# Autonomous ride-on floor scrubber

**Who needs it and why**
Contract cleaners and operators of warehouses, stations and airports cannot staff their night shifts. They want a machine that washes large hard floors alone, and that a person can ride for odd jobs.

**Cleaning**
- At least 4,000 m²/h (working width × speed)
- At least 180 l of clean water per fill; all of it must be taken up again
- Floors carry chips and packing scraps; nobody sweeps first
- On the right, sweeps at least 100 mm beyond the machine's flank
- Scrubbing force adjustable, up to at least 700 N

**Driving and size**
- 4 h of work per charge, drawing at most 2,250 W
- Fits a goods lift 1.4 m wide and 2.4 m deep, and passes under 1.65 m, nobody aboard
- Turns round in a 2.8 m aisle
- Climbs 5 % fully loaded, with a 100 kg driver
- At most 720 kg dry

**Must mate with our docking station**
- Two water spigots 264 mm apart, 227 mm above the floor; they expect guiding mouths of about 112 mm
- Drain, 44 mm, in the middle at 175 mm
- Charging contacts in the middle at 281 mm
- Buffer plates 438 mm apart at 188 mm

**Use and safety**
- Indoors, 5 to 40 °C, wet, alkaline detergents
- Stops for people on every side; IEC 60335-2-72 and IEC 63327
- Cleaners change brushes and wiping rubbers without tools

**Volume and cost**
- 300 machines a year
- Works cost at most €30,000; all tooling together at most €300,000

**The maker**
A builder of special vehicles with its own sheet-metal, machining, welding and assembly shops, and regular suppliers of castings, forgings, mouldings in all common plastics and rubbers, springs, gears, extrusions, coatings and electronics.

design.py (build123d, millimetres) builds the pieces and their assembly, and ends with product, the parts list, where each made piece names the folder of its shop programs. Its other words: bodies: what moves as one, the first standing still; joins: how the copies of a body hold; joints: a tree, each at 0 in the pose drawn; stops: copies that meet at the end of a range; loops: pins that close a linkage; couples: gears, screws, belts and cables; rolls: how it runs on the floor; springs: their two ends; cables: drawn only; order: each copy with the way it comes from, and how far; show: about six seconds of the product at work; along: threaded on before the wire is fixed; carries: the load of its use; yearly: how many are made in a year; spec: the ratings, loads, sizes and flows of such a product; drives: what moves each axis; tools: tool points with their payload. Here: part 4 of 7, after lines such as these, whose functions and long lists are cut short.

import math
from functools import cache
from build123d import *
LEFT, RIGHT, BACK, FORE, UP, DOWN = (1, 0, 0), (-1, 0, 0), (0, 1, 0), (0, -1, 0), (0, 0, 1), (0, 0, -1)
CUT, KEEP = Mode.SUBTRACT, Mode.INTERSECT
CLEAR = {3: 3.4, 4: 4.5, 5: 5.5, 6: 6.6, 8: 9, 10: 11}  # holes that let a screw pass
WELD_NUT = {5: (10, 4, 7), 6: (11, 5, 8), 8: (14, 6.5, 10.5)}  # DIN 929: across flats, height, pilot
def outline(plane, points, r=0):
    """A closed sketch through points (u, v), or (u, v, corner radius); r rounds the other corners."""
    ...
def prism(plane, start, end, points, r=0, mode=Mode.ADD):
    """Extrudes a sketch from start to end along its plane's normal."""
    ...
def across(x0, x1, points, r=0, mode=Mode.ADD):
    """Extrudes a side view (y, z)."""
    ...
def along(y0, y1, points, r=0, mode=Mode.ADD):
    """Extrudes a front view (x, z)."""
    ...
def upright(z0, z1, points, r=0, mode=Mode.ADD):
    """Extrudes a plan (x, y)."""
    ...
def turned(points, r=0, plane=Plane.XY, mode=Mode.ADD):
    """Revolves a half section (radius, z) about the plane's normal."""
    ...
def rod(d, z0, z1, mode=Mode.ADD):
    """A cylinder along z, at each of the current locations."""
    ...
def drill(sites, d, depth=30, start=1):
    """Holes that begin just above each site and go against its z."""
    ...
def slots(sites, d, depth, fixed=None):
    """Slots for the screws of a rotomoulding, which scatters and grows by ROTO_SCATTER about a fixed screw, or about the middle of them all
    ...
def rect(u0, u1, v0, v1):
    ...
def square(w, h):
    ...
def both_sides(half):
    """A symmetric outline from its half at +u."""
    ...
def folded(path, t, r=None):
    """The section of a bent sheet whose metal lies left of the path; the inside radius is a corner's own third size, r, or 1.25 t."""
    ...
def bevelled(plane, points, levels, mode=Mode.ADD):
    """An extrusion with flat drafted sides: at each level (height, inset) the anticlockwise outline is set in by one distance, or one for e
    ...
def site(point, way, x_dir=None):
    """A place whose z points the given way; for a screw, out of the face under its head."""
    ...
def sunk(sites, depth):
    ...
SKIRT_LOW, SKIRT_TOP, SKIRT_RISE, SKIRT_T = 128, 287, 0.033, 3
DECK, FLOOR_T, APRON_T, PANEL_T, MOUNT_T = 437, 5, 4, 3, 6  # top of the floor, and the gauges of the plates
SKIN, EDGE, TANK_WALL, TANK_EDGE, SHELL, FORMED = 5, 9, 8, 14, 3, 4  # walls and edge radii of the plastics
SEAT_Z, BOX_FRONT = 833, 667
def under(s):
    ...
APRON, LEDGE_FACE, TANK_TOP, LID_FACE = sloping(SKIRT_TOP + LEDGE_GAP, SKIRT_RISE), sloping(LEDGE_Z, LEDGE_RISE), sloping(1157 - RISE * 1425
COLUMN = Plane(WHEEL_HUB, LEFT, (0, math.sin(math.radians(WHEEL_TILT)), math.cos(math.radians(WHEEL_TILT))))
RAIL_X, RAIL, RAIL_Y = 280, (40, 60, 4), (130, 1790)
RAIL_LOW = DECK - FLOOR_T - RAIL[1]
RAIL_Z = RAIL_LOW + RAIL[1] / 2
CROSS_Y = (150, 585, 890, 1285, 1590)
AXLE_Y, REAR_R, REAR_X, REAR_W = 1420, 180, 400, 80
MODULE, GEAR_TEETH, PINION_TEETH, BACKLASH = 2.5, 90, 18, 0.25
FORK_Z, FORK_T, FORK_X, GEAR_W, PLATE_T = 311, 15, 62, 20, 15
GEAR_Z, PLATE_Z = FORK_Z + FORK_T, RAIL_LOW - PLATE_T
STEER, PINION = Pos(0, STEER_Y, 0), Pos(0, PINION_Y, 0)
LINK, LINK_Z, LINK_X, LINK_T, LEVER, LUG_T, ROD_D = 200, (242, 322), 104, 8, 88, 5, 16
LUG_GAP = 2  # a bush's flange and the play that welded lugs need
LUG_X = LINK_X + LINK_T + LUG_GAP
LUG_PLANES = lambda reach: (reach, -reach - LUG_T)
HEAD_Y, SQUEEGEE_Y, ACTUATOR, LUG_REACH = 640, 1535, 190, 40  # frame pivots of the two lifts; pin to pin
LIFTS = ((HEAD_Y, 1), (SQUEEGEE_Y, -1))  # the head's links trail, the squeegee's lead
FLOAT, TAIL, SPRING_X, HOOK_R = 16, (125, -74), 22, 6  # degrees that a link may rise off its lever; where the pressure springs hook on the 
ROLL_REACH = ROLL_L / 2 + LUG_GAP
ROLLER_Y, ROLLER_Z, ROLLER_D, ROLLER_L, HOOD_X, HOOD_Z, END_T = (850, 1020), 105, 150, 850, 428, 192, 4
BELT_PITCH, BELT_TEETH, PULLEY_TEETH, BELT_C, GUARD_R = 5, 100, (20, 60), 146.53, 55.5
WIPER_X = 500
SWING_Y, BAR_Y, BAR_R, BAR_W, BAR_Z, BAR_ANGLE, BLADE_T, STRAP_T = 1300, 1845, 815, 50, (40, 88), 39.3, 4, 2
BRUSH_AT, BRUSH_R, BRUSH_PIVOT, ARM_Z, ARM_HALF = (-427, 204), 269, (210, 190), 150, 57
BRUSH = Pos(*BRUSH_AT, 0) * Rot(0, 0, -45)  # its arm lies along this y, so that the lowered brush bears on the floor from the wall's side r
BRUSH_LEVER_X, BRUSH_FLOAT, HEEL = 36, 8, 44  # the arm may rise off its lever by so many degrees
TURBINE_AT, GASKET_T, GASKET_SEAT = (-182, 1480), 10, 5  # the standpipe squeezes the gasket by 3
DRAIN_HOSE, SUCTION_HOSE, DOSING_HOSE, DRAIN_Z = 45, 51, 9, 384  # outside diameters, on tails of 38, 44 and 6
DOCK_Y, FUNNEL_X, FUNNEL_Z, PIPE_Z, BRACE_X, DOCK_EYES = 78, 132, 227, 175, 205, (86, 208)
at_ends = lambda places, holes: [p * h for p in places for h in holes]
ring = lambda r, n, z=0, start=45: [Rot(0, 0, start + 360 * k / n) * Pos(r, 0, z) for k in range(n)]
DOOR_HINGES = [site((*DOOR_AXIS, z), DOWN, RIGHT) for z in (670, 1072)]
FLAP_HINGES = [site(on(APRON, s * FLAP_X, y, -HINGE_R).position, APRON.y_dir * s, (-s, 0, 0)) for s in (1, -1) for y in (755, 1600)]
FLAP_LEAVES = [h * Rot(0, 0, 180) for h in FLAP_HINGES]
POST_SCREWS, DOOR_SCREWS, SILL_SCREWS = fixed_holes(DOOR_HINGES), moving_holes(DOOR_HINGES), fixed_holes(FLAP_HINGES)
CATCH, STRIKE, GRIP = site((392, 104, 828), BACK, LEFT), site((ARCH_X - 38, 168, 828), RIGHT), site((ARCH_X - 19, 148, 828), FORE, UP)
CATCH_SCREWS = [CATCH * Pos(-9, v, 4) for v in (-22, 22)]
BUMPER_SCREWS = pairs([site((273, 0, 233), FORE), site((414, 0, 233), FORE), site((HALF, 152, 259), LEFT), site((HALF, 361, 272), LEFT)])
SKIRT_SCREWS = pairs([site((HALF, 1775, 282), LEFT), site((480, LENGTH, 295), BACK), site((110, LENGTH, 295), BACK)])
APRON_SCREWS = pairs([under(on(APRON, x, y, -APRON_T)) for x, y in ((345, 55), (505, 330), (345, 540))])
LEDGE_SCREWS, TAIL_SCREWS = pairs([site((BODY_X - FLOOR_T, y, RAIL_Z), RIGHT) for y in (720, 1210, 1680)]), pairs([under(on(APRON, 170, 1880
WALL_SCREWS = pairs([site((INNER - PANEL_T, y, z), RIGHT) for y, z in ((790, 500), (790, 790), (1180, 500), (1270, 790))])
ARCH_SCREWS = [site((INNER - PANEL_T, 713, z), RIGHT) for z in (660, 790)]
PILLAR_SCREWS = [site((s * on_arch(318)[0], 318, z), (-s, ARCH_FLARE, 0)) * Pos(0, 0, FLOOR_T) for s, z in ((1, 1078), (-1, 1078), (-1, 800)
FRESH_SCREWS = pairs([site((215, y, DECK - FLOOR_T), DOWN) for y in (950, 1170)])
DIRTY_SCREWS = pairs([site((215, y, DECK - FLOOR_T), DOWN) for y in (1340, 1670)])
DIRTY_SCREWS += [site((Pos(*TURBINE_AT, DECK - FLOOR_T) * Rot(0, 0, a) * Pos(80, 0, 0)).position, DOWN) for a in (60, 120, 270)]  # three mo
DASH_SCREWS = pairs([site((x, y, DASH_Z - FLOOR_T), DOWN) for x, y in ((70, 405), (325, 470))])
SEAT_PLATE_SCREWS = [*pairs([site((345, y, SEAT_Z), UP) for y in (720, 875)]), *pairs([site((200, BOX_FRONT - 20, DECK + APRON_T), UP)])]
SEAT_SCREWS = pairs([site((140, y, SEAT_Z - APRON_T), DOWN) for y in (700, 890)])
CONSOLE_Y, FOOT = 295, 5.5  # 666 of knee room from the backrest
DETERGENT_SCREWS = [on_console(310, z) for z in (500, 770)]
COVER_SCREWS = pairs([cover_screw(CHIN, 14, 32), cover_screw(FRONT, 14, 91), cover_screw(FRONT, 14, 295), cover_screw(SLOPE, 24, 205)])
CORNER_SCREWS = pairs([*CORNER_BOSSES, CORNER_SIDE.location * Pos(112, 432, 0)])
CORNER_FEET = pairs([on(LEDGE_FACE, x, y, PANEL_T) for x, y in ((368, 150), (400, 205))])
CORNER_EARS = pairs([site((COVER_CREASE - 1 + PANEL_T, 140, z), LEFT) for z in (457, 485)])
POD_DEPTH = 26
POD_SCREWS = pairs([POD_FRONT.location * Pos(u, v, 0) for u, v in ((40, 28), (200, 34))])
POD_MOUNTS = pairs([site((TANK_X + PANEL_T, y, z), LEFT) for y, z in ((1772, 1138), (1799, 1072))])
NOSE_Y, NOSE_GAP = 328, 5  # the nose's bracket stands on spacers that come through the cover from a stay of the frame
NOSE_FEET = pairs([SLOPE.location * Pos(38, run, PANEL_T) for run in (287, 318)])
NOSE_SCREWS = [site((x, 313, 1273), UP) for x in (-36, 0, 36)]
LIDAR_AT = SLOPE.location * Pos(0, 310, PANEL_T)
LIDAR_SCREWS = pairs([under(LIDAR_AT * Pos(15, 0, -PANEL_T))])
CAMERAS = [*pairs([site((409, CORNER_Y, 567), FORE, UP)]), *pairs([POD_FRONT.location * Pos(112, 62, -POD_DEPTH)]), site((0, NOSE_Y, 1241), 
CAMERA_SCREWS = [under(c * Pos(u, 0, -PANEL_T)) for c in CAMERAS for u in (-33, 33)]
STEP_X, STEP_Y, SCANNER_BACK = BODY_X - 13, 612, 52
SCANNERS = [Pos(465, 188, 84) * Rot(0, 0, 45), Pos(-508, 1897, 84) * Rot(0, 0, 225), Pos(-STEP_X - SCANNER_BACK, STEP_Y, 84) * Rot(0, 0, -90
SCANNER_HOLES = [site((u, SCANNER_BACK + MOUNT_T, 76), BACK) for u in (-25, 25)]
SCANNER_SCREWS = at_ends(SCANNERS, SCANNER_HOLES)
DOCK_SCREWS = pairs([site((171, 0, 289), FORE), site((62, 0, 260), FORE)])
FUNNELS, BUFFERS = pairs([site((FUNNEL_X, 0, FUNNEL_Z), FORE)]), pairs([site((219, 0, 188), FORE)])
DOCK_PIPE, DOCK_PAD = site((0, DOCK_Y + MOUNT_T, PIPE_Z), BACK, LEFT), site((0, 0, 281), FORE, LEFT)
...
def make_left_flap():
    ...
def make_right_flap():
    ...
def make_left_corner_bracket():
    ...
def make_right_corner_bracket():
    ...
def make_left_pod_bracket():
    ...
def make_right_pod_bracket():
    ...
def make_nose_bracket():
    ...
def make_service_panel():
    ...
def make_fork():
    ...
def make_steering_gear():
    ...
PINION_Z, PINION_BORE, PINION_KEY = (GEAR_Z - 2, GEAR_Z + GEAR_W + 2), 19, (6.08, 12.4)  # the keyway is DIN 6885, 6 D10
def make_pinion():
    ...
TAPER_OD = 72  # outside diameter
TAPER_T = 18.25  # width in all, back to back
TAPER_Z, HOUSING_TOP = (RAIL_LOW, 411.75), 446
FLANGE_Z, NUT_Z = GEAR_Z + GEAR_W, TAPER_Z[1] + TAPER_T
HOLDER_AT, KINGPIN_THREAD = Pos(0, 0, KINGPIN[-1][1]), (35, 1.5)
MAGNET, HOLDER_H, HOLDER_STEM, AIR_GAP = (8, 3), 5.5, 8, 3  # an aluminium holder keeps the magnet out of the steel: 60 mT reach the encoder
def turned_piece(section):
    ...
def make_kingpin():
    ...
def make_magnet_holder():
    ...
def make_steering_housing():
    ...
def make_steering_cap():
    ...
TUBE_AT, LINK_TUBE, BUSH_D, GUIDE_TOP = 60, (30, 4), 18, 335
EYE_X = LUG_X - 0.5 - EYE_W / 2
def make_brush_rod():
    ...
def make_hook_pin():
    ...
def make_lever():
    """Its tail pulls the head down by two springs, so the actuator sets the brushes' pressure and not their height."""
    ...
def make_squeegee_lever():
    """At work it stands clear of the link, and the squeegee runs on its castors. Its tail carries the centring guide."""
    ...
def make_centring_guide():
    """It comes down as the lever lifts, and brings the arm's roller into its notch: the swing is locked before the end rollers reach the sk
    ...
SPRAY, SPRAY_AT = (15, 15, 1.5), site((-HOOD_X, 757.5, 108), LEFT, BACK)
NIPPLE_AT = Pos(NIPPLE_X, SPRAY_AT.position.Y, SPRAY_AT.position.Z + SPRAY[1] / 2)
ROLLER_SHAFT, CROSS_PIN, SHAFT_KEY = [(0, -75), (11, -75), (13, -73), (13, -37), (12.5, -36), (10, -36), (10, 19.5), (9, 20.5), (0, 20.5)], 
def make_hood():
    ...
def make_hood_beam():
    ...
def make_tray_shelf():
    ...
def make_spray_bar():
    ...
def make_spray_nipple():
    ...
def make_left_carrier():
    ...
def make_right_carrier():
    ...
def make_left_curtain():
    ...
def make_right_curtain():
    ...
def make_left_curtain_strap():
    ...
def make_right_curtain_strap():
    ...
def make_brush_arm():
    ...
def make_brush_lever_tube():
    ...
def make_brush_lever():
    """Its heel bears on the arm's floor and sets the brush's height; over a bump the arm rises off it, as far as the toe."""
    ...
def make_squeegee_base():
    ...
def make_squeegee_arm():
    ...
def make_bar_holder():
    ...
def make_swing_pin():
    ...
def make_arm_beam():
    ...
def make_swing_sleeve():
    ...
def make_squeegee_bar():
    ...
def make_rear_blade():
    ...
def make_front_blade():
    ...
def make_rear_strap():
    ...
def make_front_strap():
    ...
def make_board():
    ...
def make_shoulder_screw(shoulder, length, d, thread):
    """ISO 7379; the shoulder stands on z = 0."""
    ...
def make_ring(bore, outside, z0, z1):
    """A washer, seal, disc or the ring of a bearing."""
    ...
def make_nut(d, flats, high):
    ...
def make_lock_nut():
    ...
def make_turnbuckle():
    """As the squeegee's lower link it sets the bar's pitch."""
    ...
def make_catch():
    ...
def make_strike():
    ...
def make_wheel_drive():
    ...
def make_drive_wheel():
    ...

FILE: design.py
@cache
def make_bumper_roller(d, bore, width, hub):
    """Its screw's head lies in a well, if the hub is shorter than the tread is wide."""
    return turned_piece([(bore / 2, 0.5), (d / 2, 0.5, 3), (d / 2, width - 0.5, 3), (0.36 * d, width - 0.5), (0.33 * d, width - 2), (bore / 2 + 3, width - 2), (bore / 2 + 3, hub - 0.5), (bore / 2, hub - 0.5)])


def make_steering_motor():
    z = RAIL_LOW
    with BuildPart() as p:
        turned([(12.55, z - 3), (25, z - 3), (25, z), (40.5, z), (40.5, z + 90), (39, z + 92), (39, z + 228, 4), (25, z + 228), (25, z + 252, 3), (0, z + 252), (0, z + 28), (12.55, z + 28)])
        drill([PINION.inverse() * s for s in sunk(GEARMOTOR_SCREWS, PLATE_T)], 6, 12, 0)
    return p.part


PINION_TURN = PINION * Rot(0, 0, 180 / PINION_TEETH)
PINION_KEY_AT = site((PINION_BORE / 2, 0, sum(PINION_Z) / 2), LEFT, UP)


def make_steering_shaft():
    low, high = PINION_Z
    with BuildPart() as p:
        turned([(0, low + 0.5), (PINION_BORE / 2, low + 0.5), (PINION_BORE / 2, high), (12.5, high), (12.5, RAIL_LOW + 27.95), (0, RAIL_LOW + 27.95)])
        rod(8, low, low + 17, CUT)
        prism(Plane(PINION_KEY_AT), -3.5, 1, square(14, 6), 3, CUT)
    return p.part


def make_encoder():
    with BuildPart() as p:
        upright(HOUSING_TOP + 6, HOUSING_TOP + 19, square(56, 36), 12)
        rod(15.8, HOLDER_AT.position.Z + HOLDER_H + AIR_GAP, HOUSING_TOP + 6)
        drill([STEER.inverse() * s for s in ENCODER_SCREWS], CLEAR[4], 14)
    return p.part


def flatted(d, z0, z1, mode=Mode.ADD):
    """A round with one driving flat."""
    upright(z0, z1, [(-d / 2, -d / 2, d / 2), (d / 2, -d / 2, d / 2), (d / 2, 0.05 * d), (0.35 * d, 0.36 * d), (-0.35 * d, 0.36 * d), (-d / 2, 0.05 * d)], mode=mode)

RIM_R, RIM_D = 143, 32


def make_column():
    with BuildPart() as p:
        upright(0, 6, square(86, 70), 8)
        turned([(0, -SENSOR_L), (30, -SENSOR_L, 4), (30, 0), (18, 0), (18, COLUMN_L - 33), (10.05, COLUMN_L - 33), (10.05, 150), (0, 150)])
        drill([COLUMN_FOOT.inverse() * s for s in COLUMN_SCREWS], CLEAR[6], 7)
    return p.part


def make_column_shaft():
    with BuildPart() as p:
        rod(20, 150.05 - COLUMN_L, -30)
        flatted(16, -30, -12)
        rod(8, -28, -12, CUT)
    return p.part


def make_hand_wheel():
    with BuildPart() as p:
        turned(rect(RIM_R - RIM_D / 2, RIM_R + RIM_D / 2, -RIM_D / 2, RIM_D / 2), RIM_D / 2 - 1)
        for angle in (-45, -5, 70, 110, 185, 225):  # seams between the rim's grips
            turned(rect(RIM_D / 2 - 1, RIM_D, -0.7, 0.7), plane=Plane(ring(RIM_R, 1, 0, angle)[0] * Rot(90, 0, 0)), mode=CUT)
        extrude(outline(Plane.XY.offset(-30), square(92, 84), 18), 36, taper=8)
        for angle in (-25, 205, 90):
            prism(Plane(Rot(0, 0, angle) * Rot(90, 0, 0)), -17, 17, [(30, -24), (RIM_R, -9), (RIM_R, 9), (30, -6)])
        turned([(0, 5), (8, 5), (8, 30), (26, 38, 5), (26, 56, 10), (0, 64)], plane=Plane(ring(RIM_R, 1, 0, 205)[0]))  # spinner knob
        flatted(16.1, -31, 0, CUT)
        rod(26, -11, 10, CUT)
    return p.part


@cache
def make_actuator():
    with BuildPart() as p:
        across(-10, 10, [(-12, -12, 11), (12, -12, 11), (12, 18), (-12, 18)])
        upright(-13, 15, square(LINK_T + 0.4, 30), mode=CUT)
        drill([site((10, 0, 0), LEFT)], 10.05, 21)
        upright(18, 52, rect(-18, 57, -18, 18), 17)
        rod(35, 52, 134)
        with Locations((39, 0, 0)):
            rod(34, 52, 134)
        rod(20.1, 34, 150, CUT)
    return p.part


@cache
def make_ram():
    with BuildPart() as p:
        rod(20, 68, ACTUATOR - 22)
        across(-10, 10, [(-10, ACTUATOR - 22), (10, ACTUATOR - 22), (10, ACTUATOR + 10, 9), (-10, ACTUATOR + 10, 9)])
        upright(ACTUATOR - 33, ACTUATOR + 11, square(LINK_T + 0.4, 30), mode=CUT)
        drill([site((10, 0, ACTUATOR), LEFT)], 10.05, 21)
    return p.part


@cache
def make_roller_motor():
    with BuildPart() as p:
        turned([(0, -226), (40, -226, 4), (40, -200), (55, -200, 4), (55, 0), (20, 0), (20, 3), (7.55, 3), (7.55, -40), (0, -40)])
        drill([Pos(0, -BELT_C, -END_T) * h for h in MOTOR_HOLES], 6, 10, 0)
    return p.part


@cache
def make_motor_shaft():
    with BuildPart() as p:
        turned([(0, -39.95), (7.5, -39.95), (7.5, 5), (6, 5), (6, 23.5), (0, 23.5)])
        upright(7, 21, rect(4, 7.5, -2, 2))  # its key
        rod(5, 11, 24, CUT)
    return p.part


BELT_TOOTH, BELT_BACK, BELT_LAND, BELT_Z = [(0.58, 1.94), (1.44, 0.97), (1.8, 0)], 1.17, 0.57, (11.5, 26.5)  # HTD 5M, 15 wide
PITCH_R = [n * BELT_PITCH / (2 * math.pi) for n in PULLEY_TEETH]
BELT_LEAN = math.asin((PITCH_R[1] - PITCH_R[0]) / BELT_C)
BELT_RUN, BELT_WRAP = BELT_C * math.cos(BELT_LEAN), PITCH_R[0] * (math.pi - 2 * BELT_LEAN)


def on_belt(s, h):
    """The point s along the belt and h outside its pitch line, anticlockwise from where it meets the small pulley."""
    ray = lambda y, r, a, run=0: ((r + h) * math.cos(a) - run * math.sin(a), y + (r + h) * math.sin(a) + run * math.cos(a))
    back = BELT_TEETH * BELT_PITCH - BELT_RUN
    if s < BELT_WRAP + BELT_RUN:
        return ray(BELT_C, PITCH_R[0], BELT_LEAN + min(s, BELT_WRAP) / PITCH_R[0], max(0, s - BELT_WRAP))
    return ray(0, PITCH_R[1], math.pi - BELT_LEAN + (min(s, back) - BELT_WRAP - BELT_RUN) / PITCH_R[1], max(0, s - back))


@cache
def make_belt():
    tooth = [*((-u, v) for u, v in BELT_TOOTH[::-1]), *BELT_TOOTH]
    ends = [0, BELT_WRAP / 2, BELT_WRAP, BELT_WRAP + BELT_RUN, (BELT_WRAP + BELT_TEETH * BELT_PITCH) / 2, BELT_TEETH * BELT_PITCH - BELT_RUN]
    a, b, c, d, e, f = [(*on_belt(s, BELT_BACK), BELT_Z[0]) for s in ends]
    with BuildPart() as p:
        extrude(Face(Wire([Edge.make_three_point_arc(a, b, c), Edge.make_line(c, d), Edge.make_three_point_arc(d, e, f), Edge.make_line(f, a)])), BELT_Z[1] - BELT_Z[0], dir=UP)
        upright(*BELT_Z, [on_belt((k + 0.5) * BELT_PITCH + u, -BELT_LAND - v) for k in range(BELT_TEETH) for u, v in tooth], mode=CUT)
    return p.part


@cache
def make_pulley(large):
    teeth, r = PULLEY_TEETH[large], PITCH_R[large] - BELT_LAND
    x, y = on_belt((BELT_TEETH * 0.6 * large + 0.5) * BELT_PITCH, 0)
    first = math.atan2(y - BELT_C * (not large), x)
    groove = [(-1.9, 0.03), (-1.6, 1.05), (-0.7, 2.16), (0.7, 2.16), (1.6, 1.05), (1.9, 0.03)]
    bore, hub, floor, well, key = (20, 26, 21, 26, (6, 12.8)) if large else (12, 18, 24, 17, (4, 7.8))
    with BuildPart() as p:
        upright(BELT_Z[0] - 1, BELT_Z[1] + 1, [((r - v) * math.cos(a), (r - v) * math.sin(a)) for k in range(teeth) for u, v in groove for a in [first + (k * BELT_PITCH + u) / PITCH_R[large]]])
        for z in (BELT_Z[0] - 2.5, BELT_Z[1] + 1):
            rod(2 * r + 5, z, z + 1.5)
        rod(hub, 4 if large else 5, 10)
        rod(bore + 0.02, 0, 30, CUT)
        rod(well, floor, 30, CUT)
        upright(0, 30, rect(0, key[1], -key[0] / 2, key[0] / 2), mode=CUT)
    return p.part


@cache
def make_roller():
    z0, z1, r = -3, -3 - ROLLER_L, ROLLER_D / 2
    with BuildPart() as p:
        upright(z1, z0, [(u * math.cos(a), u * math.sin(a)) for k in range(12) for u, turn in ((51, -6), (r, -9), (r, 9), (51, 6)) for a in [math.radians(30 * k + turn)]])  # rows of bristles
        turned([(0, z1), (45, z1), (45, -80), (13.2, -80), (13.2, -50), (45, -50), (45, z0), (0, z0)], mode=CUT)
        upright(CROSS_PIN.position.Z - 4, -49, square(54, 8.4), mode=CUT)
    return p.part


BRUSH_TOP, GEARBOX_Z = 142, ARM_Z + APRON_T


def make_brush_motor():
    with BuildPart() as p:
        upright(GEARBOX_Z, GEARBOX_Z + 66, square(90, 90), 14)
        with Locations(site((-16, 0, GEARBOX_Z + 35), BACK)):
            rod(58, 30, 190)
        rod(26.1, GEARBOX_Z, GEARBOX_Z + 40, CUT)
        drill([under(s) for s in ring(42, 4, GEARBOX_Z)], 6, 10, 0)
    return p.part


def make_brush_shaft():
    with BuildPart() as p:
        rod(26, BRUSH_TOP, GEARBOX_Z + 39.95)
        flatted(18, BRUSH_TOP - 19.5, BRUSH_TOP)
        rod(8, BRUSH_TOP - 20, BRUSH_TOP - 3, CUT)
    return p.part


def make_side_brush():
    rows = ((82, BRUSH_R, 62, 0), (62, BRUSH_R - 22, 58, 0.5))  # root and tip radius, tip height, stagger
    with BuildPart() as p:
        rod(190, BRUSH_TOP - 20, BRUSH_TOP)
        for root, tip, low, stagger in rows:
            a, b = Vector(root, 0, BRUSH_TOP - 14), Vector(tip, 0, low)
            tuft = Solid.make_cone(3.5, 5.5, (b - a).length, Plane(a, z_dir=b - a))
            add([tuft.rotate(Axis.Z, 360 * (k + stagger) / 44) for k in range(44)])
        flatted(18.1, BRUSH_TOP - 21, BRUSH_TOP + 1, CUT)
    return p.part


def make_seat():
    lean = (0, 0.12, 1)
    with BuildPart() as p:
        extrude(outline(Plane.XY.offset(880), both_sides([(105, 952, 60), (196, 890, 22), (240, 905, 22), (172, 1010, 70)])), 560, dir=lean)
        along(800, 1150, both_sides([(240, 870), (232, 1160, 300), (206, 1268, 200), (136, 1384, 50), (60, 1411, 250)]), mode=KEEP)
        with BuildPart(mode=Mode.PRIVATE) as seam:  # round the middle panel of the upholstery
            along(800, 1150, folded(both_sides([(150, 1386), (93, 1322), (72, 1225)]), 4, 20))
            add(p.part.moved(Pos(0, 2, 0)), mode=CUT)
        add(seam.part, mode=CUT)
        with BuildPart() as pan:
            upright(SEAT_Z, 940, both_sides([(205, 615, 60), (232, 990, 50)]))
            fillet(pan.faces().sort_by(Axis.Z)[-1].edges(), 30)
        drill(sunk(SEAT_SCREWS, APRON_T), 8, 15, 0)
        drill(GROMMETS[24, APRON_T], 40, APRON_T + 8)  # the seat switch's plug lies here
    return p.part


# ---------------------------------------------------------------- electrics and plumbing, as bought
@cache
def make_unit(name):
    """A cased unit on two feet, with cooling ribs and, on its free face, its keyed socket."""
    length, wide, high = UNITS[name][1]
    with BuildPart() as p:
        upright(0, FOOT, square(length + 30, min(wide, 24)), 6)
        if name == "Pedal":
            along(-wide / 2, wide / 2, [(-length / 2, 0), (length / 2, 0), (length / 2, 16), (-length / 2, high, 5)])
            along(-wide / 2 - 8, -wide / 2, rect(12 - length / 2, 0, 6, 26), 4)
        else:
            upright(0, high, square(length, wide), 6)
            for v in range(-wide // 2 + 40, wide // 2 - 10, 20) if length > 100 else ():
                upright(high - 4, high, rect(-length, length, v - 3, v + 3), mode=CUT)
            upright(high, high + 8, rect(8 - length / 2, length / 2 - 8, 6 - wide / 2, 26 - wide / 2), 4)
        if name in FUSE_FIELDS:
            upright(1 - FLOOR_T, 0, square(*FUSE_FIELDS[name]), 4)
        drill([Pos(s * (length / 2 + 8), 0, FOOT) for s in (-1, 1)], CLEAR[4], 6)
    return p.part


def make_isolator():
    with BuildPart() as p:
        turned([(0, -18), (11, -18), (11, 0), (28, 0), (28, 48, 4), (0, 48)])
        along(-3, 3, both_sides([(10, -44, 4), (10, -18)]))
    return p.part


@cache
def make_battery():
    w, deep, high = BATTERY
    with BuildPart() as p:
        upright(0, high, square(w, deep), 8)
        upright(0, 8, rect(4 - w / 2, w / 2 - 4, -deep / 2 - 20.5, 0), 4)
        with Locations((0, -60, 0), (0, 60, 0)):
            rod(22, high, high + 8)
        drill([Pos(u, -deep / 2 - 12, 8) for u in (-48, 48)], CLEAR[8], 9)
    return p.part


def make_turbine():
    with BuildPart() as p:
        turned([(23, GASKET_SEAT), (35, GASKET_SEAT), (35, 0), (65, 0), (65, 62, 6), (44, 62), (44, 140, 6), (0, 140), (0, 30), (23, 30)])
        with Locations(*ring(70, 3, 0, 0)):
            Box(24, 18, FOOT, align=(Align.CENTER, Align.CENTER, Align.MIN))
        drill(ring(74, 3, FOOT, 0), CLEAR[4], 6)
        drill([site((-65, 0, 22), RIGHT)], 30, 50)
    return p.part


STANDPIPE_L, DEMISTER_L = 658, 56
DEMISTER_BORE = 48  # the sleeve is stretched over the standpipe, and grips it


def make_standpipe():
    with BuildPart() as p:
        turned([(23, 2), (33, 2), (33, FLOOR_T), (25, FLOOR_T), (25, STANDPIPE_L), (0, STANDPIPE_L), (0, STANDPIPE_L - 3), (23, STANDPIPE_L - 3)])
        with PolarLocations(24, 6), Locations((0, 0, STANDPIPE_L - 30)):
            Box(10, 12, 48, mode=CUT)
    return p.part


def make_relief_valve():
    with BuildPart() as p:
        turned([(0, -30), (20, -30), (20, 0), (27, 0), (27, 5, 2), (0, 5)])
        with PolarLocations(11, 6):
            rod(9, -28, 6, CUT)
    return p.part


@cache
def make_fitting(stem, flange, barb, length, bore):
    """A tank fitting: stem in the wall, flange on it, hose tail outside."""
    return turned_piece([(bore / 2, -TANK_WALL), (stem / 2, -TANK_WALL), (stem / 2, 0), (flange / 2, 0), (flange / 2, 4), (barb / 2, 4), (barb / 2, length), (bore / 2, length)])


def make_rinse_lance():
    with BuildPart() as p:
        add(make_fitting(22, 32, 13, 30, 9))
        turned([(4.5, -TANK_WALL), (4.5, -660), (0, -660), (0, -664), (8, -664), (8, -TANK_WALL)])
        with PolarLocations(6, 6), Locations((0, 0, -650)):
            Box(8, 2, 8, mode=CUT)
    return p.part


@cache
def make_filler():
    return turned_piece([(22, -14), (25, -14), (25, 0), (36, 0), (36, 22, 4), (0, 22), (0, 16), (22, 16)])


@cache
def make_float(reach):
    return turned_piece([(0, -reach), (7, -reach), (7, 25 - reach), (4, 25 - reach), (4, -12), (8, -12), (8, 0), (13, 0), (13, 7), (0, 7)])


def make_lid_seal():  # the suction draws the lid down on it, by 27 per cent
    bore = COLLAR[0] - 2 * COLLAR[1]
    with BuildPart() as p:
        turned([(bore / 2 - 4, -8), (bore / 2, -8), (bore / 2, 0), (bore / 2 + 12, 0), (bore / 2 + 12, 16), (bore / 2 - 4, 16)])
    return p.part


@cache
def make_dock_port():
    with BuildPart() as p:
        upright(0, 4, square(82, 36), 12)
        turned([(0, -16), (15, -16), (15, 4), (6.5, 4), (6.5, 26), (0, 26)])
        rod(9, -16, 26, CUT)
        rod(14, -16, 0, CUT)
        drill([Pos(u, 0, 4) for u in (-33, 33)], CLEAR[5], 5)
    return p.part


ELBOW = site((48, 0, 30), LEFT)  # the mouth of an elbow's hose tail


def elbow(stem, reach):
    """A stem along z with a hose tail toward x."""
    for d, mode, top in ((stem, Mode.ADD, 55), (stem - 8, CUT, 51)):
        rod(d, -reach, top, mode)
        with Locations(ELBOW):
            rod(d - 6, 0, -ELBOW.position.X, mode)


def make_dock_pipe():
    with BuildPart() as p:
        prism(Plane(Rot(0, 0, PIPE_TURN)), 0, 4, square(82, 50), 12)
        drill([Rot(0, 0, PIPE_TURN) * Pos(u, 0, 4) for u in (-33, 33)], CLEAR[5], 5)
        elbow(44, 90)
    return p.part


def make_suction_inlet():
    """Its inner end is shut and open below: the jet turns down, away from the standpipe."""
    with BuildPart() as p:
        rod(66, 0, 4)
        elbow(50, 90)
        rod(50, -90, -86)
        upright(-86, -22, rect(0, 30, -19, 19), mode=CUT)
    return p.part


@cache
def make_drain_elbow():
    with BuildPart() as p:
        rod(58, 0, 4)
        elbow(44, TANK_WALL)
    return p.part


CAP_SOCKET = site((0, 0, 29), LEFT)


@cache
def make_drain_cap():
    """A drain hose is parked in it, above the water, and shut by it."""
    with BuildPart() as p:
        rod(44, 0, 4)
        with Locations(CAP_SOCKET):
            rod(DRAIN_HOSE + 10, -15, 15)
            rod(DRAIN_HOSE, -10, 15, CUT)
    return p.part


def make_dock_pad():
    with BuildPart() as p:
        upright(0, 4, square(84, 40), 2)
        for u in (-16, 16):
            upright(3, 4, rect(u - 6, u + 6, -15, 15), 1, CUT)
            with Locations(*((u, v, 0) for v in (-10.5, -3.5, 3.5, 10.5))):  # contact pins
                rod(4, 3, 4)
        drill([Pos(u, 0, 4) for u in (-32, 32)], CLEAR[4], 5)
        rod(8, 2, 4, CUT)
    return p.part


@cache
def make_buffer():
    return turned_piece([(0, -12), (3, -12), (3, 0), (21, 0), (18, 30, 3), (0, 30)])


@cache
def make_camera():
    with BuildPart() as p:
        upright(0, 22, square(90, 25), 12)
        drill([Pos(u, 0, 22) for u in (-32, -10, 12, 32)], 9, 1)
        drill([under(Pos(u, 0, 0)) for u in (-33, 33)], 3, 6, 0)
    return p.part


def make_lidar():
    with BuildPart() as p:
        turned([(0, 0), (25, 0), (25, 9), (23, 10), (21, 28, 4), (0, 28)])
        drill([under(Pos(u, 0, 0)) for u in (-15, 15)], 3, 6, 0)
    return p.part


@cache
def make_scanner():
    with BuildPart() as p:
        turned([(0, 0), (34, 0, 4), (38, 36), (0, 36)])
        upright(36, 104, [(-40, -40, 39), (40, -40, 39), (40, SCANNER_BACK), (-40, SCANNER_BACK)])
        drill(sunk(SCANNER_HOLES, MOUNT_T), 5, 10, 0)
    return p.part


CLIP_L = 11


def arrow_clips(wall):
    """Two stems whose wings spring out behind a wall."""
    with BuildPart(mode=Mode.PRIVATE) as clip:
        turned([(0, 0), (1, 0), (1, -wall - 8), (3.9, -wall), (4.95, -wall), (1.5, -wall - CLIP_L), (0, -wall - CLIP_L)])
        upright(-20, 0, square(12, 4), mode=KEEP)
        rod(8.95, 1 - wall, 0)
    add([s * clip.part for s in marker_stems([Location()])])


@cache
def make_marker(wall):
    with BuildPart() as p:
        bevelled(Plane.XY, [(-36, -9), (36, -9), (45, 9), (-45, 9)], [(0, 0), (3, 1.5)])
        arrow_clips(wall)
    return p.part


@cache
def make_badge(w, h, wall):
    with BuildPart() as p:
        upright(0, 1.5, square(w, h), 3)
        arrow_clips(wall)
    return p.part


def make_grip():
    with BuildPart() as p:
        upright(0, 6, square(60, 34), 3)
        arrow_clips(SKIN)
    return p.part


def make_lamp():
    with BuildPart() as p:
        prism(LEDGE_BEVEL, 0, 3, rect(-106, 106, 22, 56), 4)
        floor = lambda y: (y, LEDGE_BEVEL.origin.Z + (y - SKIRT_T) * LEDGE_BEVEL.y_dir.Z / LEDGE_BEVEL.y_dir.Y + 1)
        with BuildPart():
            across(-86, 86, [floor(20), floor(53), (46, 394), (17, 394, 4)])
            along(0, 60, both_sides([(72, 348), (86, 394)]), 6, KEEP)
        slots(LAMP_SCREWS, 5, 4)
    return p.part


def make_beacon():
    z = BEACON_AT.position.Z
    with BuildPart() as p:
        turned([(0, z - 10), (16.5, z - 10), (16.5, 1372), (38, 1378), (42, 1384), (42, 1408), (0, 1408)], plane=Plane.XY.shift_origin((0, BEACON_AT.position.Y, 0)))
        split(bisect_by=Plane(BEACON_AT))
        drill(sunk(BEACON_SCREWS, PANEL_T), 4, 8, 0)
    return p.part


def make_beacon_lens():
    with BuildPart() as p:
        turned([(0, 1408), (38, 1408), (35, 1471, 8), (0, 1471)])
        with PolarLocations(39.5, 16):
            rod(8, 1414, 1462, CUT)
    return p.part


@cache
def make_stop_body():
    return turned_piece([(0, -45), (9, -45), (9, -18), (11, -18), (11, 0), (23, 0), (18, 18), (0, 18)])


@cache
def make_stop_head():
    return turned_piece([(0, 18), (15, 18), (16.5, 35, 3), (0, 36)])


def make_service_plug():
    return turned_piece([(0, -20), (8, -20), (8, 0), (17, 0), (15, 6, 2), (0, 7)])


def make_antenna():
    return turned_piece([(0, -16), (8, -16), (8, 0), (15, 0), (14, 8, 4), (0, 9)])


def make_key_switch():
    with BuildPart() as p:
        turned([(0, -45), (9, -45), (9, -16), (11, -16), (11, 0), (15, 0), (15, 9, 2), (0, 9)])
        along(-1, 1, both_sides([(4, 9), (4, 18), (11, 22, 3), (11, 42, 6)]))
    return p.part


def make_horn_button():
    return turned_piece([(0, -40), (9, -40), (9, -16), (11, -16), (11, 0), (15, 0), (15, 6, 2), (11, 6), (11, 10, 2), (0, 10)])


def make_mains_inlet():
    return turned_piece([(0, -42), (12, -42), (12, -16), (15, -16), (15, 0), (21, 0), (20, 16, 3), (0, 16)])


def make_earth_tag():
    with BuildPart() as p:
        upright(0, 0.8, [(-4.75, -4.75, 4.7), (4.75, -4.75), (9, -2), (9, 2), (4.75, 4.75), (-4.75, 4.75, 4.7)])
        rod(5.3, 0, 1, CUT)
        across(7.3, 17.8, rect(-2.45, 2.45, 0, 4.9), 2)
    return p.part


def make_display():
    with BuildPart() as p:
        upright(0, 4, square(186, 24), 6)
        upright(0, 16, square(152, 92), 8)
        upright(15, 16, square(136, 76), 2, CUT)
        slots([Pos(u, 0, 4) for u in (-85, 85)], 5, 5)
    return p.part


# ---------------------------------------------------------------- where the copies stand
FLIP = Rot(180, 0, 0)
WASHER_SEATS = [PINION * under(Pos(0, 0, PINION_Z[0])), COLUMN.location * Pos(0, 0, -11), under(Pos(*BRUSH_AT, BRUSH_TOP - 20)), *at_ends(DRIVES, [Pos(0, 0, 21)]), *at_ends(IDLERS, [under(Pos(0, 0, -20))])]
MOTORS = at_ends(DRIVES, [Pos(0, BELT_C, 0)])
END_SCREWS, MOTOR_END_SCREWS, AXLE_SCREWS = sunk(WASHER_SEATS, -4), sunk(MOTORS, -25), sunk([*sunk(AXLES, -35), SWING_END], -2.5)
HUB_SCREWS, MOTOR_SCREWS, GUARD_SCREWS = (at_ends(DRIVES, holes) for holes in (HUB_HOLES, MOTOR_HOLES, GUARD_HOLES))
IDLER_KNOBS, BOARD_SCREWS, LUG_SETS = at_ends(IDLERS, KNOB_HOLES), at_ends([BOARD_AT * Pos(0, 0, 1.6)], BOARD_HOLES), at_ends(LID_LUGS, [LUG_SET])
HINGES, TAPERS = DOOR_HINGES + FLAP_HINGES, [STEER * Pos(0, 0, TAPER_Z[0] + TAPER_T) * FLIP, STEER * Pos(0, 0, TAPER_Z[1])]
nuts_behind = lambda sites, stack: [under(s) for s in sunk(sites, stack)]
one_side = lambda sites, k: sites[(k - 1) * len(sites) // 2:k * len(sites) // 2]
lift_lugs = lambda reach: [Pos(0, y + s * reach, 0) * Rot(0, 0, 90 - 90 * s) * Pos(x, 0, 0) for y, s in LIFTS for x in LUG_PLANES(LUG_X)]
SIDES = (("Left", LEFT, 1), ("Right", RIGHT, 2))
WELDED_LINKS, TURNBUCKLE = [LINKS[k] for k in (0, 1, 3)], LINKS[2]
WELD_NUTS = {  # behind each plate that is too thin to tap, by thread
    "Deck": {6: nuts_behind(SEAT_PLATE_SCREWS[4:], APRON_T + FLOOR_T), 8: nuts_behind(BATTERY_SCREWS, 8 + FLOOR_T)},
    "Rear apron": {6: nuts_behind(SKIRT_SCREWS, SKIRT_T + APRON_T)},
    **{f"{side} {host}": nuts for side, _, k in SIDES for host, nuts in (
        ("apron", {6: nuts_behind(one_side(BUMPER_SCREWS, k), SKIRT_T + APRON_T)}),
        ("cover rail", {6: nuts_behind(one_side(COVER_SCREWS, k), FORMED + PANEL_T) + nuts_behind(one_side(CORNER_EARS, k), 2 * PANEL_T)}),
        ("side plate", {6: nuts_behind(one_side(SEAT_PLATE_SCREWS[:4], k), APRON_T + PANEL_T)}), ("pod bracket", {5: nuts_behind(one_side(POD_SCREWS, k), POD_DEPTH + PANEL_T)}),
        ("corner bracket", {5: nuts_behind(one_side(CORNER_SCREWS, k)[:3], SHELL + PANEL_T) + nuts_behind(one_side(CORNER_SCREWS, k)[3:], SHELL + PANEL_T + 0.13)}))}}
PLACES = {
    "Rail": [site((s * RAIL_X, RAIL_Y[0], RAIL_Z), BACK, LEFT) for s in (1, -1)],
    "Cross member": [site((-CROSS_L / 2, y, RAIL_Z), LEFT, BACK) for y in CROSS_Y],
    "Axle post": [Pos(s * (FRAME_X + POST[0] / 2), AXLE_Y, POST_LOW) for s in (1, -1)],
    "Apron hanger": [Pos(x, 0, 0) for x in (FRAME_X, -FRAME_X - APRON_T)],
    "Link hanger": lift_lugs(0), "Dock brace": [Pos(x, 0, 0) for x in (BRACE_X, -BRACE_X - LINK_T)],
    **{name: [BRUSH * Pos(x, 0, 0)] for name, x in zip(("Brush post", "Brush hanger"), LUG_PLANES(ARM_HALF + LUG_GAP))},
    "Actuator lug": [*(a * FLIP for a in ACTUATORS[:2]), BRUSH_LUG],
    "Stub axle": AXLES, "Rear wheel": AXLES, "Wheel spacer": AXLES, "Axle washer": [*sunk(AXLES, -35), SWING_END],
    "Wheel bearing inner": at_ends(AXLES, [Pos(0, 0, -35), Pos(0, 0, 20)]), "Wheel bearing outer": at_ends(AXLES, [Pos(0, 0, -35), Pos(0, 0, 20)]),
    "Taper bearing cone": TAPERS, "Taper bearing cup": TAPERS,
    "Link bar": at_ends(WELDED_LINKS, [Pos(0, 0, LINK_X), Pos(0, 0, -LINK_X - LINK_T)]), "Link tube": at_ends(WELDED_LINKS, [Pos(TUBE_AT, 0, 0)]), "Link rod": PIVOTS,
    "Lever tube": LEVERS, "Link spacer": [TURNBUCKLE * Pos(u, 0, 0) for u in (0, LINK)], "Head lug": lift_lugs(LINK)[:2], "Link lug": lift_lugs(LINK)[2:],
    "Pressure spring": [site(a + (b - a).normalized() * HOOK_R, b - a) for a, b in PRESSURE_ENDS],
    "Roll rod": ROLLS, "Roll sleeve": ROLLS, **{name: [at * Pos(0, 0, z) for z in LUG_PLANES(ROLL_REACH)] for name, at in zip(("Yoke plate", "Roll cheek", "Guide lug"), ROLLS)},
    "Bush": [s for sites in BUSH_SETS.values() for s in sites], "Swing bush": [SWING * Pos(0, 0, SLEEVE_Z[1]), under(SWING * Pos(0, 0, SLEEVE_Z[0]))], "Rod clip": CLIPS,
    "Actuator": ACTUATORS, "Ram": ACTUATORS, "Clevis pin": ACTUATOR_PINS, "Pin clip": sunk(ACTUATOR_PINS, 11.33),
    "Castor stem": CASTORS, "Castor fork": CASTORS, "Castor wheel": at_ends(CASTORS, [site(CASTOR_AXLE, LEFT)]), "Castor nut": CASTORS,
    "Column cheek": [Pos(x, 0, 0) for x in (CHEEK_X, -CHEEK_X - FLOOR_T)],
    "End plate": DRIVES, "Roller housing": DRIVES, "Roller shaft": DRIVES, "Roller spacer": DRIVES, "Roller seal": DRIVES, "Roller": DRIVES,
    "Large pulley": DRIVES, "Small pulley": MOTORS, "Belt": DRIVES, "Belt guard": DRIVES, "Roller motor": MOTORS, "Motor shaft": MOTORS,
    "Idler plate": IDLERS, "Idler pin": IDLERS, "Idler hub": IDLERS, "Cross pin": at_ends(DRIVES, [CROSS_PIN]) + sunk([FORK_PIN], 7),
    "Roller bearing inner": at_ends(DRIVES, [Pos(0, 0, -36), Pos(0, 0, -10)]) + sunk(IDLERS, 20),
    "Roller bearing outer": at_ends(DRIVES, [Pos(0, 0, -36), Pos(0, 0, -10)]) + sunk(IDLERS, 20),
    "Key": [PINION_TURN * PINION_KEY_AT, *at_ends(DRIVES, [SHAFT_KEY])], "End washer": WASHER_SEATS, "Pulley washer": sunk(MOTORS, -24),
    "Wiper post": at_ends(DRIVES, SPACER_HOLES), "Latch": LATCHES, "Latch lever": LATCHES,
    "Side blade": [Pos(), Pos(2 * PANEL_T + BLADE_T - 2 * WIPER_X, 0, 0)], "Blade strap": [Pos(), Pos(2 * PANEL_T + 2 * BLADE_T + CLAMP_T - 2 * WIPER_X, 0, 0)],
    "Star knob": TRAY_KNOBS + IDLER_KNOBS + BAR_KNOBS + WIPER_KNOBS + CURTAIN_KNOBS + END_SCREWS[2:3],  # the last holds the side brush
    "Thumb screw M6x16": STRAP_SCREWS + HATCH_SCREWS + BLADE_SCREWS, "Thumb screw M6x20": CURTAIN_PEGS[::2],
    "Roller plate": [Pos(), Pos(0, 0, 2 * BAR_Z[1] + APRON_T) * Rot(0, 180, 0)], "End roller": END_ROLLERS, "Roller screw": END_ROLLERS, "Tip roller": TIP_ROLLERS, "Tip screw": TIP_ROLLERS,
    "Long anchor": ANCHORS[::2], "Short anchor": ANCHORS[1::2],
    "Centring spring": [site(a + (b - a).normalized() * 5, b - a) for a, b in SPRING_ENDS],
    "Fixed leaf": HINGES, "Moving leaf": DOOR_HINGES + FLAP_LEAVES[::2], "Floating leaf": FLAP_LEAVES[1::2],
    "Hinge pin": [*(site(h.position, UP) for h in DOOR_HINGES), *(site(h.position, -APRON.y_dir) for h in FLAP_HINGES)],
    "Tank stay": STAYS, "Lid lug": LID_LUGS, "Lid pin": LID_PINS, "Set screw": LUG_SETS,
    "Side badge": SIDE_BADGES, "Cover marker": MARKERS[:2], "Bumper marker": MARKERS[2:4], "Side marker": MARKERS[4:], "Camera": CAMERAS, "Scanner": SCANNERS, "Battery": BATTERIES,

    "Stop button": STOPS, "Stop head": STOPS, "Stop nut": nuts_behind(STOPS[:1], SKIN) + nuts_behind(STOPS[1:], PANEL_T),
    "Pod standoff": sunk(POD_SCREWS, POD_DEPTH), "Board standoff": sunk(BOARD_SCREWS, 11.6), "Dock standoff": sunk(DOCK_SCREWS + BUFFERS, DOCK_Y),
    "Dock port": DOCK_PORTS, "Buffer": BUFFERS, "Plug nut": nuts_behind([PANEL_PLUG, ANTENNA], PANEL_T), "Pad nut": nuts_behind(PAD_SCREWS, 4 + SHELL),
    "Tank fitting": [FRESH_OUTLET, FRESH_INLET], "Filler cap": FILLERS, "Drain elbow": HAND_DRAINS, "Drain cap": DRAIN_CAPS, "Contactor": [UNITS[name][0] for name in ("Contactor", "Contactor-2")],
    **{f"Grommet {hole}x{wall}": sites for (hole, wall), sites in GROMMETS.items()},
    **{f"Weld nut M{d}": [s for nuts in WELD_NUTS.values() for s in nuts.get(d, [])] for d in WELD_NUT},
    "Knob nut": nuts_behind(IDLER_KNOBS, 2 * END_T) + nuts_behind(CURTAIN_KNOBS, STRAP_T + BLADE_T + PANEL_T),
    "Stiff nut M6": nuts_behind(END_ROLLERS[2::3], APRON_T), "Stiff nut M10": nuts_behind(SWING_STOPS, HOOD_Z - BASE_Z),
    **{f"Insert {kind}": [s for sites in INSERTS.values() for s in sites.get(kind, [])] for kind in INSERT_SIZE},
    "Button screw M3x5": LATCH_SCREWS, "Button screw M3x6": CAMERA_SCREWS + LIDAR_SCREWS + BOARD_SCREWS + NOSE_SCREWS, "Button screw M4x8": BEACON_SCREWS,
    "Button screw M4x10": UNIT_SCREWS + TURBINE_SCREWS, "Button screw M4x12": PAD_SCREWS, "Button screw M5x6": EARTH_SCREW, "Button screw M5x8": HOOD_SCREWS, "Button screw M5x10": CORNER_SCREWS + PORT_SCREWS,
    "Button screw M5x12": POST_SCREWS + DOOR_SCREWS + SILL_SCREWS + CATCH_SCREWS + LAMP_SCREWS + PANEL_SCREWS + DISPLAY_SCREWS + POD_SCREWS + SCANNER_SCREWS + MOTOR_END_SCREWS,
    "Button screw M5x16": NOSE_FEET, "Nose spacer": sunk(NOSE_FEET, PANEL_T + NOSE_GAP),
    "Button screw M6x12": BUMPER_SCREWS + SKIRT_SCREWS + SEAT_PLATE_SCREWS[:4] + HUB_SCREWS + MOTOR_SCREWS + CORNER_FEET + CORNER_EARS + POD_MOUNTS + BRUSH_SCREWS,
    "Button screw M6x10": CURTAIN_PEGS[1::2], "Button screw M6x16": SEAT_PLATE_SCREWS[4:],
    "Button screw M8x20": BATTERY_SCREWS,
    "Button screw M8x16": APRON_SCREWS + LEDGE_SCREWS + TAIL_SCREWS + WALL_SCREWS + ARCH_SCREWS + PILLAR_SCREWS + FRESH_SCREWS + DIRTY_SCREWS + DASH_SCREWS + DETERGENT_SCREWS + SEAT_SCREWS + END_SCREWS[:2] + END_SCREWS[3:],
    "Flange screw M4x8": GUARD_SCREWS, "Flange screw M6x12": COVER_SCREWS + DOCK_SCREWS,
    "Cap screw M4x20": ENCODER_SCREWS, "Cap screw M5x16": CAP_SCREWS, "Cap screw M6x12": COLUMN_SCREWS, "Cap screw M6x25": GEARMOTOR_SCREWS, "Cap screw M6x60": LUG_SCREWS,
    "Cap screw M8x25": HOUSING_SCREWS + DRIVE_SCREWS, "Cap screw M8x45": FORK_SCREWS, "Cap screw M10x16": STOP_SCREWS, "Cap screw M10x20": SWING_STOPS + AXLE_SCREWS}


if __name__ == "__main__":
    assembly = Compound(children=[
        Location() * make_steering_plate(),  # Steering plate-1
        Location() * make_deck(),  # Deck-1
        Location() * make_console(),  # Console-1
        Location() * make_column_bracket(),  # Column bracket-1
        Location() * make_nose_stay(),  # Nose stay-1
        Location() * make_seat_plate(),  # Seat plate-1
        Location() * make_rear_apron(),  # Rear apron-1
        Location() * make_dock_plate(),  # Dock plate-1
        Location() * make_tip_lug(),  # Tip lug-1
        Location() * make_tip_post(),  # Tip post-1
        Location() * make_rear_skirt(),  # Rear skirt-1
        Location() * make_nose_bracket(),  # Nose bracket-1
        Location() * make_service_panel(),  # Service panel-1
        Location() * make_hood(),  # Hood-1
        Location() * make_tray_shelf(),  # Tray shelf-1
        site(ROLLS[0].position - Vector(HOOD_X, 0, 0), LEFT, UP) * make_hood_beam(),  # Hood beam-1
        Location() * make_squeegee_base(),  # Squeegee base-1
        Location() * make_squeegee_arm(),  # Squeegee arm-1
        Location() * make_bar_holder(),  # Bar holder-1
        Location() * make_squeegee_bar(),  # Squeegee bar-1
        Location() * make_front_blade(),  # Front blade-1
        Location() * make_rear_blade(),  # Rear blade-1
        Location() * make_front_strap(),  # Front strap-1
        Location() * make_rear_strap(),  # Rear strap-1
        Location() * make_dirty_tank(),  # Dirty tank-1
        Location() * make_fresh_tank(),  # Fresh tank-1
        Location() * make_detergent_tank(),  # Detergent tank-1
        Location() * make_debris_tray(),  # Debris tray-1
        Location() * make_front_ledge(),  # Front ledge-1
        Location() * make_lid(),  # Lid-1
        Location() * make_dash(),  # Dash-1
        Location() * make_front_cover(),  # Front cover-1
        Location() * make_cover_seal(),  # Cover seal-1
        Location() * make_nose(),  # Nose-1
        Location() * make_lamp_guard(),  # Lamp guard-1
        Location() * make_dock_face(),  # Dock face-1
        Location() * make_seat(),  # Seat-1
        Location() * make_lamp(),  # Lamp-1
        Location() * make_beacon(),  # Beacon-1
        Location() * make_left_arch(),  # Left arch-1
        Location() * make_left_door(),  # Left door-1
        Location() * make_right_pillar(),  # Right pillar-1
        Location() * make_steering_hood(),  # Steering hood-1
        Location() * make_fuse_hatch(),  # Fuse hatch-1
        Location() * make_hatch_gasket(),  # Hatch gasket-1
        Location() * make_left_cover_rail(),  # Left cover rail-1
        Location() * make_right_cover_rail(),  # Right cover rail-1
        Location() * make_left_side_plate(),  # Left side plate-1
        Location() * make_right_side_plate(),  # Right side plate-1
        Location() * make_left_apron(),  # Left apron-1
        Location() * make_right_apron(),  # Right apron-1
        Location() * make_left_bumper(),  # Left bumper-1
        Location() * make_right_bumper(),  # Right bumper-1
        Location() * make_left_flap(),  # Left flap-1
        Location() * make_right_flap(),  # Right flap-1
        Location() * make_left_corner_bracket(),  # Left corner bracket-1
        Location() * make_right_corner_bracket(),  # Right corner bracket-1
        Location() * make_left_pod_bracket(),  # Left pod bracket-1
        Location() * make_right_pod_bracket(),  # Right pod bracket-1
        Location() * make_left_carrier(),  # Left carrier-1
        Location() * make_right_carrier(),  # Right carrier-1
        Location() * make_left_curtain(),  # Left curtain-1
        Location() * make_right_curtain(),  # Right curtain-1
        Location() * make_left_curtain_strap(),  # Left curtain strap-1
        Location() * make_right_curtain_strap(),  # Right curtain strap-1
        Location() * make_left_wall(),  # Left wall-1
        Location() * make_right_wall(),  # Right wall-1
        Location() * make_left_ledge(),  # Left ledge-1
        Location() * make_right_ledge(),  # Right ledge-1
        Location() * make_left_corner(),  # Left corner-1
        Location() * make_right_corner(),  # Right corner-1
        Location() * make_left_camera_cap(),  # Left camera cap-1
        Location() * make_right_camera_cap(),  # Right camera cap-1
        Location() * make_left_pod(),  # Left pod-1
        Location() * make_right_pod(),  # Right pod-1
        SCANNERS[0] * make_scanner_bracket(),  # Scanner bracket-1
        SCANNERS[1] * make_rear_scanner_bracket(),  # Rear scanner bracket-1
        SCANNERS[2] * make_scanner_hanger(),  # Scanner hanger-1
        BADGE_AT * make_badge(80, 97, FORMED),  # Badge-1
        STEER * make_fork(),  # Fork-1
        STEER * make_steering_gear(),  # Steering gear-1
        STEER * make_kingpin(),  # Kingpin-1
        STEER * make_steering_housing(),  # Steering housing-1
        STEER * make_steering_cap(),  # Steering cap-1
        STEER * make_encoder(),  # Encoder-1
        PINION_TURN * make_pinion(),  # Pinion-1
        PINION * make_steering_motor(),  # Steering motor-1
        PINION_TURN * make_steering_shaft(),  # Steering shaft-1
        STEER * Pos(0, 0, NUT_Z) * make_lock_nut(),  # Lock nut-1
        STEER * make_ring(45, TAPER_OD, PLATE_Z + 1, PLATE_Z + 9),  # Kingpin seal-1
        STEER * HOLDER_AT * make_magnet_holder(),  # Magnet holder-1
        STEER * HOLDER_AT * make_ring(0, MAGNET[0], HOLDER_H - MAGNET[1], HOLDER_H),  # Magnet-1
        DRIVE_AT * make_wheel_drive(),  # Wheel drive-1
        DRIVE_AT * make_drive_wheel(),  # Drive wheel-1
        COLUMN_FOOT * make_column(),  # Column-1
        COLUMN.location * make_column_shaft(),  # Column shaft-1
        COLUMN.location * make_hand_wheel(),  # Hand wheel-1
        SPRAY_AT * make_spray_bar(),  # Spray bar-1
        NIPPLE_AT * make_spray_nipple(),  # Spray nipple-1
        BRUSH_ROD * make_brush_rod(),  # Brush rod-1
        BRUSH * make_brush_arm(),  # Brush arm-1
        BRUSH_ROD * make_brush_lever_tube(),  # Brush lever tube-1
        BRUSH_ROD * Pos(0, 0, BRUSH_LEVER_X) * make_brush_lever(),  # Brush lever-1
        BRUSH * make_brush_motor(),  # Brush motor-1
        BRUSH * make_brush_shaft(),  # Brush shaft-1
        BRUSH * make_side_brush(),  # Side brush-1
        SWING * make_swing_sleeve(),  # Swing sleeve-1
        SWING * make_swing_pin(),  # Swing pin-1
        *[place * make_bumper_roller(60, 10.1, 25, 25) for place in PLACES["Tip roller"]],  # Tip roller
        *[place * make_shoulder_screw(10, 25, 8, 13) for place in PLACES["Tip screw"]],  # Tip screw
        LEVERS[0] * make_lever(),  # Lever-1
        LEVERS[0] * Pos(*TAIL) * make_hook_pin(),  # Hook pin-1
        LEVERS[1] * make_squeegee_lever(),  # Squeegee lever-1
        Location() * make_centring_guide(),  # Centring guide-1
        TURNBUCKLE * Pos(0, 0, EYE_X) * make_turnbuckle(),  # Turnbuckle-1
        CATCH * make_catch(),  # Catch-1
        STRIKE * make_strike(),  # Strike-1
        GRIP * make_grip(),  # Grip-1
        site((-FRAME_X, STEP_Y, RAIL_Z), RIGHT, BACK) * make_step_beam(),  # Step beam-1
        BEAM_AT * make_arm_beam(),  # Arm beam-1
        RINSE * make_rinse_lance(),  # Rinse lance-1
        DOSING * make_fitting(12, 20, 6, 18, 3.5),  # Dosing fitting-1
        Pos(*TURBINE_AT, DECK - FLOOR_T) * make_ring(46, 66, -GASKET_SEAT, GASKET_T - GASKET_SEAT),  # Turbine gasket-1
        FLOATS[0] * make_float(FLOAT_L[0]),  # Level sensor-1
        FLOATS[1] * make_float(FLOAT_L[1]),  # Long float-1
        FLOATS[2] * make_float(FLOAT_L[2]),  # Detergent float-1
        RELIEF * make_relief_valve(),  # Relief valve-1
        ISOLATOR * make_isolator(),  # Isolator-1
        under(ISOLATOR * Pos(0, 0, -FLOOR_T)) * make_nut(22, 27, 6),  # Isolator nut-1
        KEY_SWITCH * make_key_switch(),  # Key switch-1
        under(KEY_SWITCH * Pos(0, 0, -SKIN)) * make_nut(22, 27, 6),  # Key nut-1
        HORN_BUTTON * make_horn_button(),  # Horn button-1
        under(HORN_BUTTON * Pos(0, 0, -SKIN)) * make_nut(22, 27, 6),  # Button nut-1
        MAINS_INLET * make_mains_inlet(),  # Mains inlet-1
        under(MAINS_INLET * Pos(0, 0, -FLOOR_T)) * make_nut(30, 36, 6),  # Inlet nut-1
        EARTH * make_earth_tag(),  # Earth tag-1
        BOARD_AT * make_board(),  # Board-1
        TURBINE * make_turbine(),  # Turbine-1
        Pos(*TURBINE_AT, DECK - FLOOR_T) * make_standpipe(),  # Standpipe-1
        Pos(*TURBINE_AT, DECK - FLOOR_T + STANDPIPE_L) * make_ring(DEMISTER_BORE, 76, -DEMISTER_L, 0),  # Demister-1
        DRAIN * make_fitting(40, 54, 38, 40, 30),  # Drain fitting-1
        SUCTION_INLET * make_suction_inlet(),  # Suction inlet-1
        HATCH_AT * make_hatch_collar(),  # Hatch collar-1
        HATCH_AT * make_lid_seal(),  # Lid seal-1
        DOCK_PIPE * make_dock_pipe(),  # Dock pipe-1
        DOCK_PAD * make_dock_pad(),  # Dock pad-1
        LIDAR_AT * make_lidar(),  # Lidar-1
        Pos(0, BEACON_AT.position.Y, 0) * make_beacon_lens(),  # Beacon lens-1
        PANEL_PLUG * make_service_plug(),  # Service plug-1
        ANTENNA * make_antenna(),  # Antenna-1
        DISPLAY_AT * make_display(),  # Display-1
        UNITS["Traction controller"][0] * make_unit("Traction controller"),  # Traction controller-1
        UNITS["Brush controller"][0] * make_unit("Brush controller"),  # Brush controller-1
        UNITS["Steering drive"][0] * make_unit("Steering drive"),  # Steering drive-1
        UNITS["Converter"][0] * make_unit("Converter"),  # Converter-1
        UNITS["Computer"][0] * make_unit("Computer"),  # Computer-1
        UNITS["Safety controller"][0] * make_unit("Safety controller"),  # Safety controller-1
        UNITS["Modem"][0] * make_unit("Modem"),  # Modem-1
        UNITS["Dock relay"][0] * make_unit("Dock relay"),  # Dock relay-1
        UNITS["Main fuse"][0] * make_unit("Main fuse"),  # Main fuse-1
        UNITS["Fuse box"][0] * make_unit("Fuse box"),  # Fuse box-1
        UNITS["Detergent pump"][0] * make_unit("Detergent pump"),  # Detergent pump-1
        UNITS["Charger"][0] * make_unit("Charger"),  # Charger-1
        UNITS["Pedal"][0] * make_unit("Pedal"),  # Pedal-1
        UNITS["Water pump"][0] * make_unit("Water pump"),  # Water pump-1
        UNITS["Water valve"][0] * make_unit("Water valve"),  # Water valve-1
        UNITS["Side brush drive"][0] * make_unit("Side brush drive"),  # Side brush drive-1
        UNITS["Horn"][0] * make_unit("Horn"),  # Horn-1
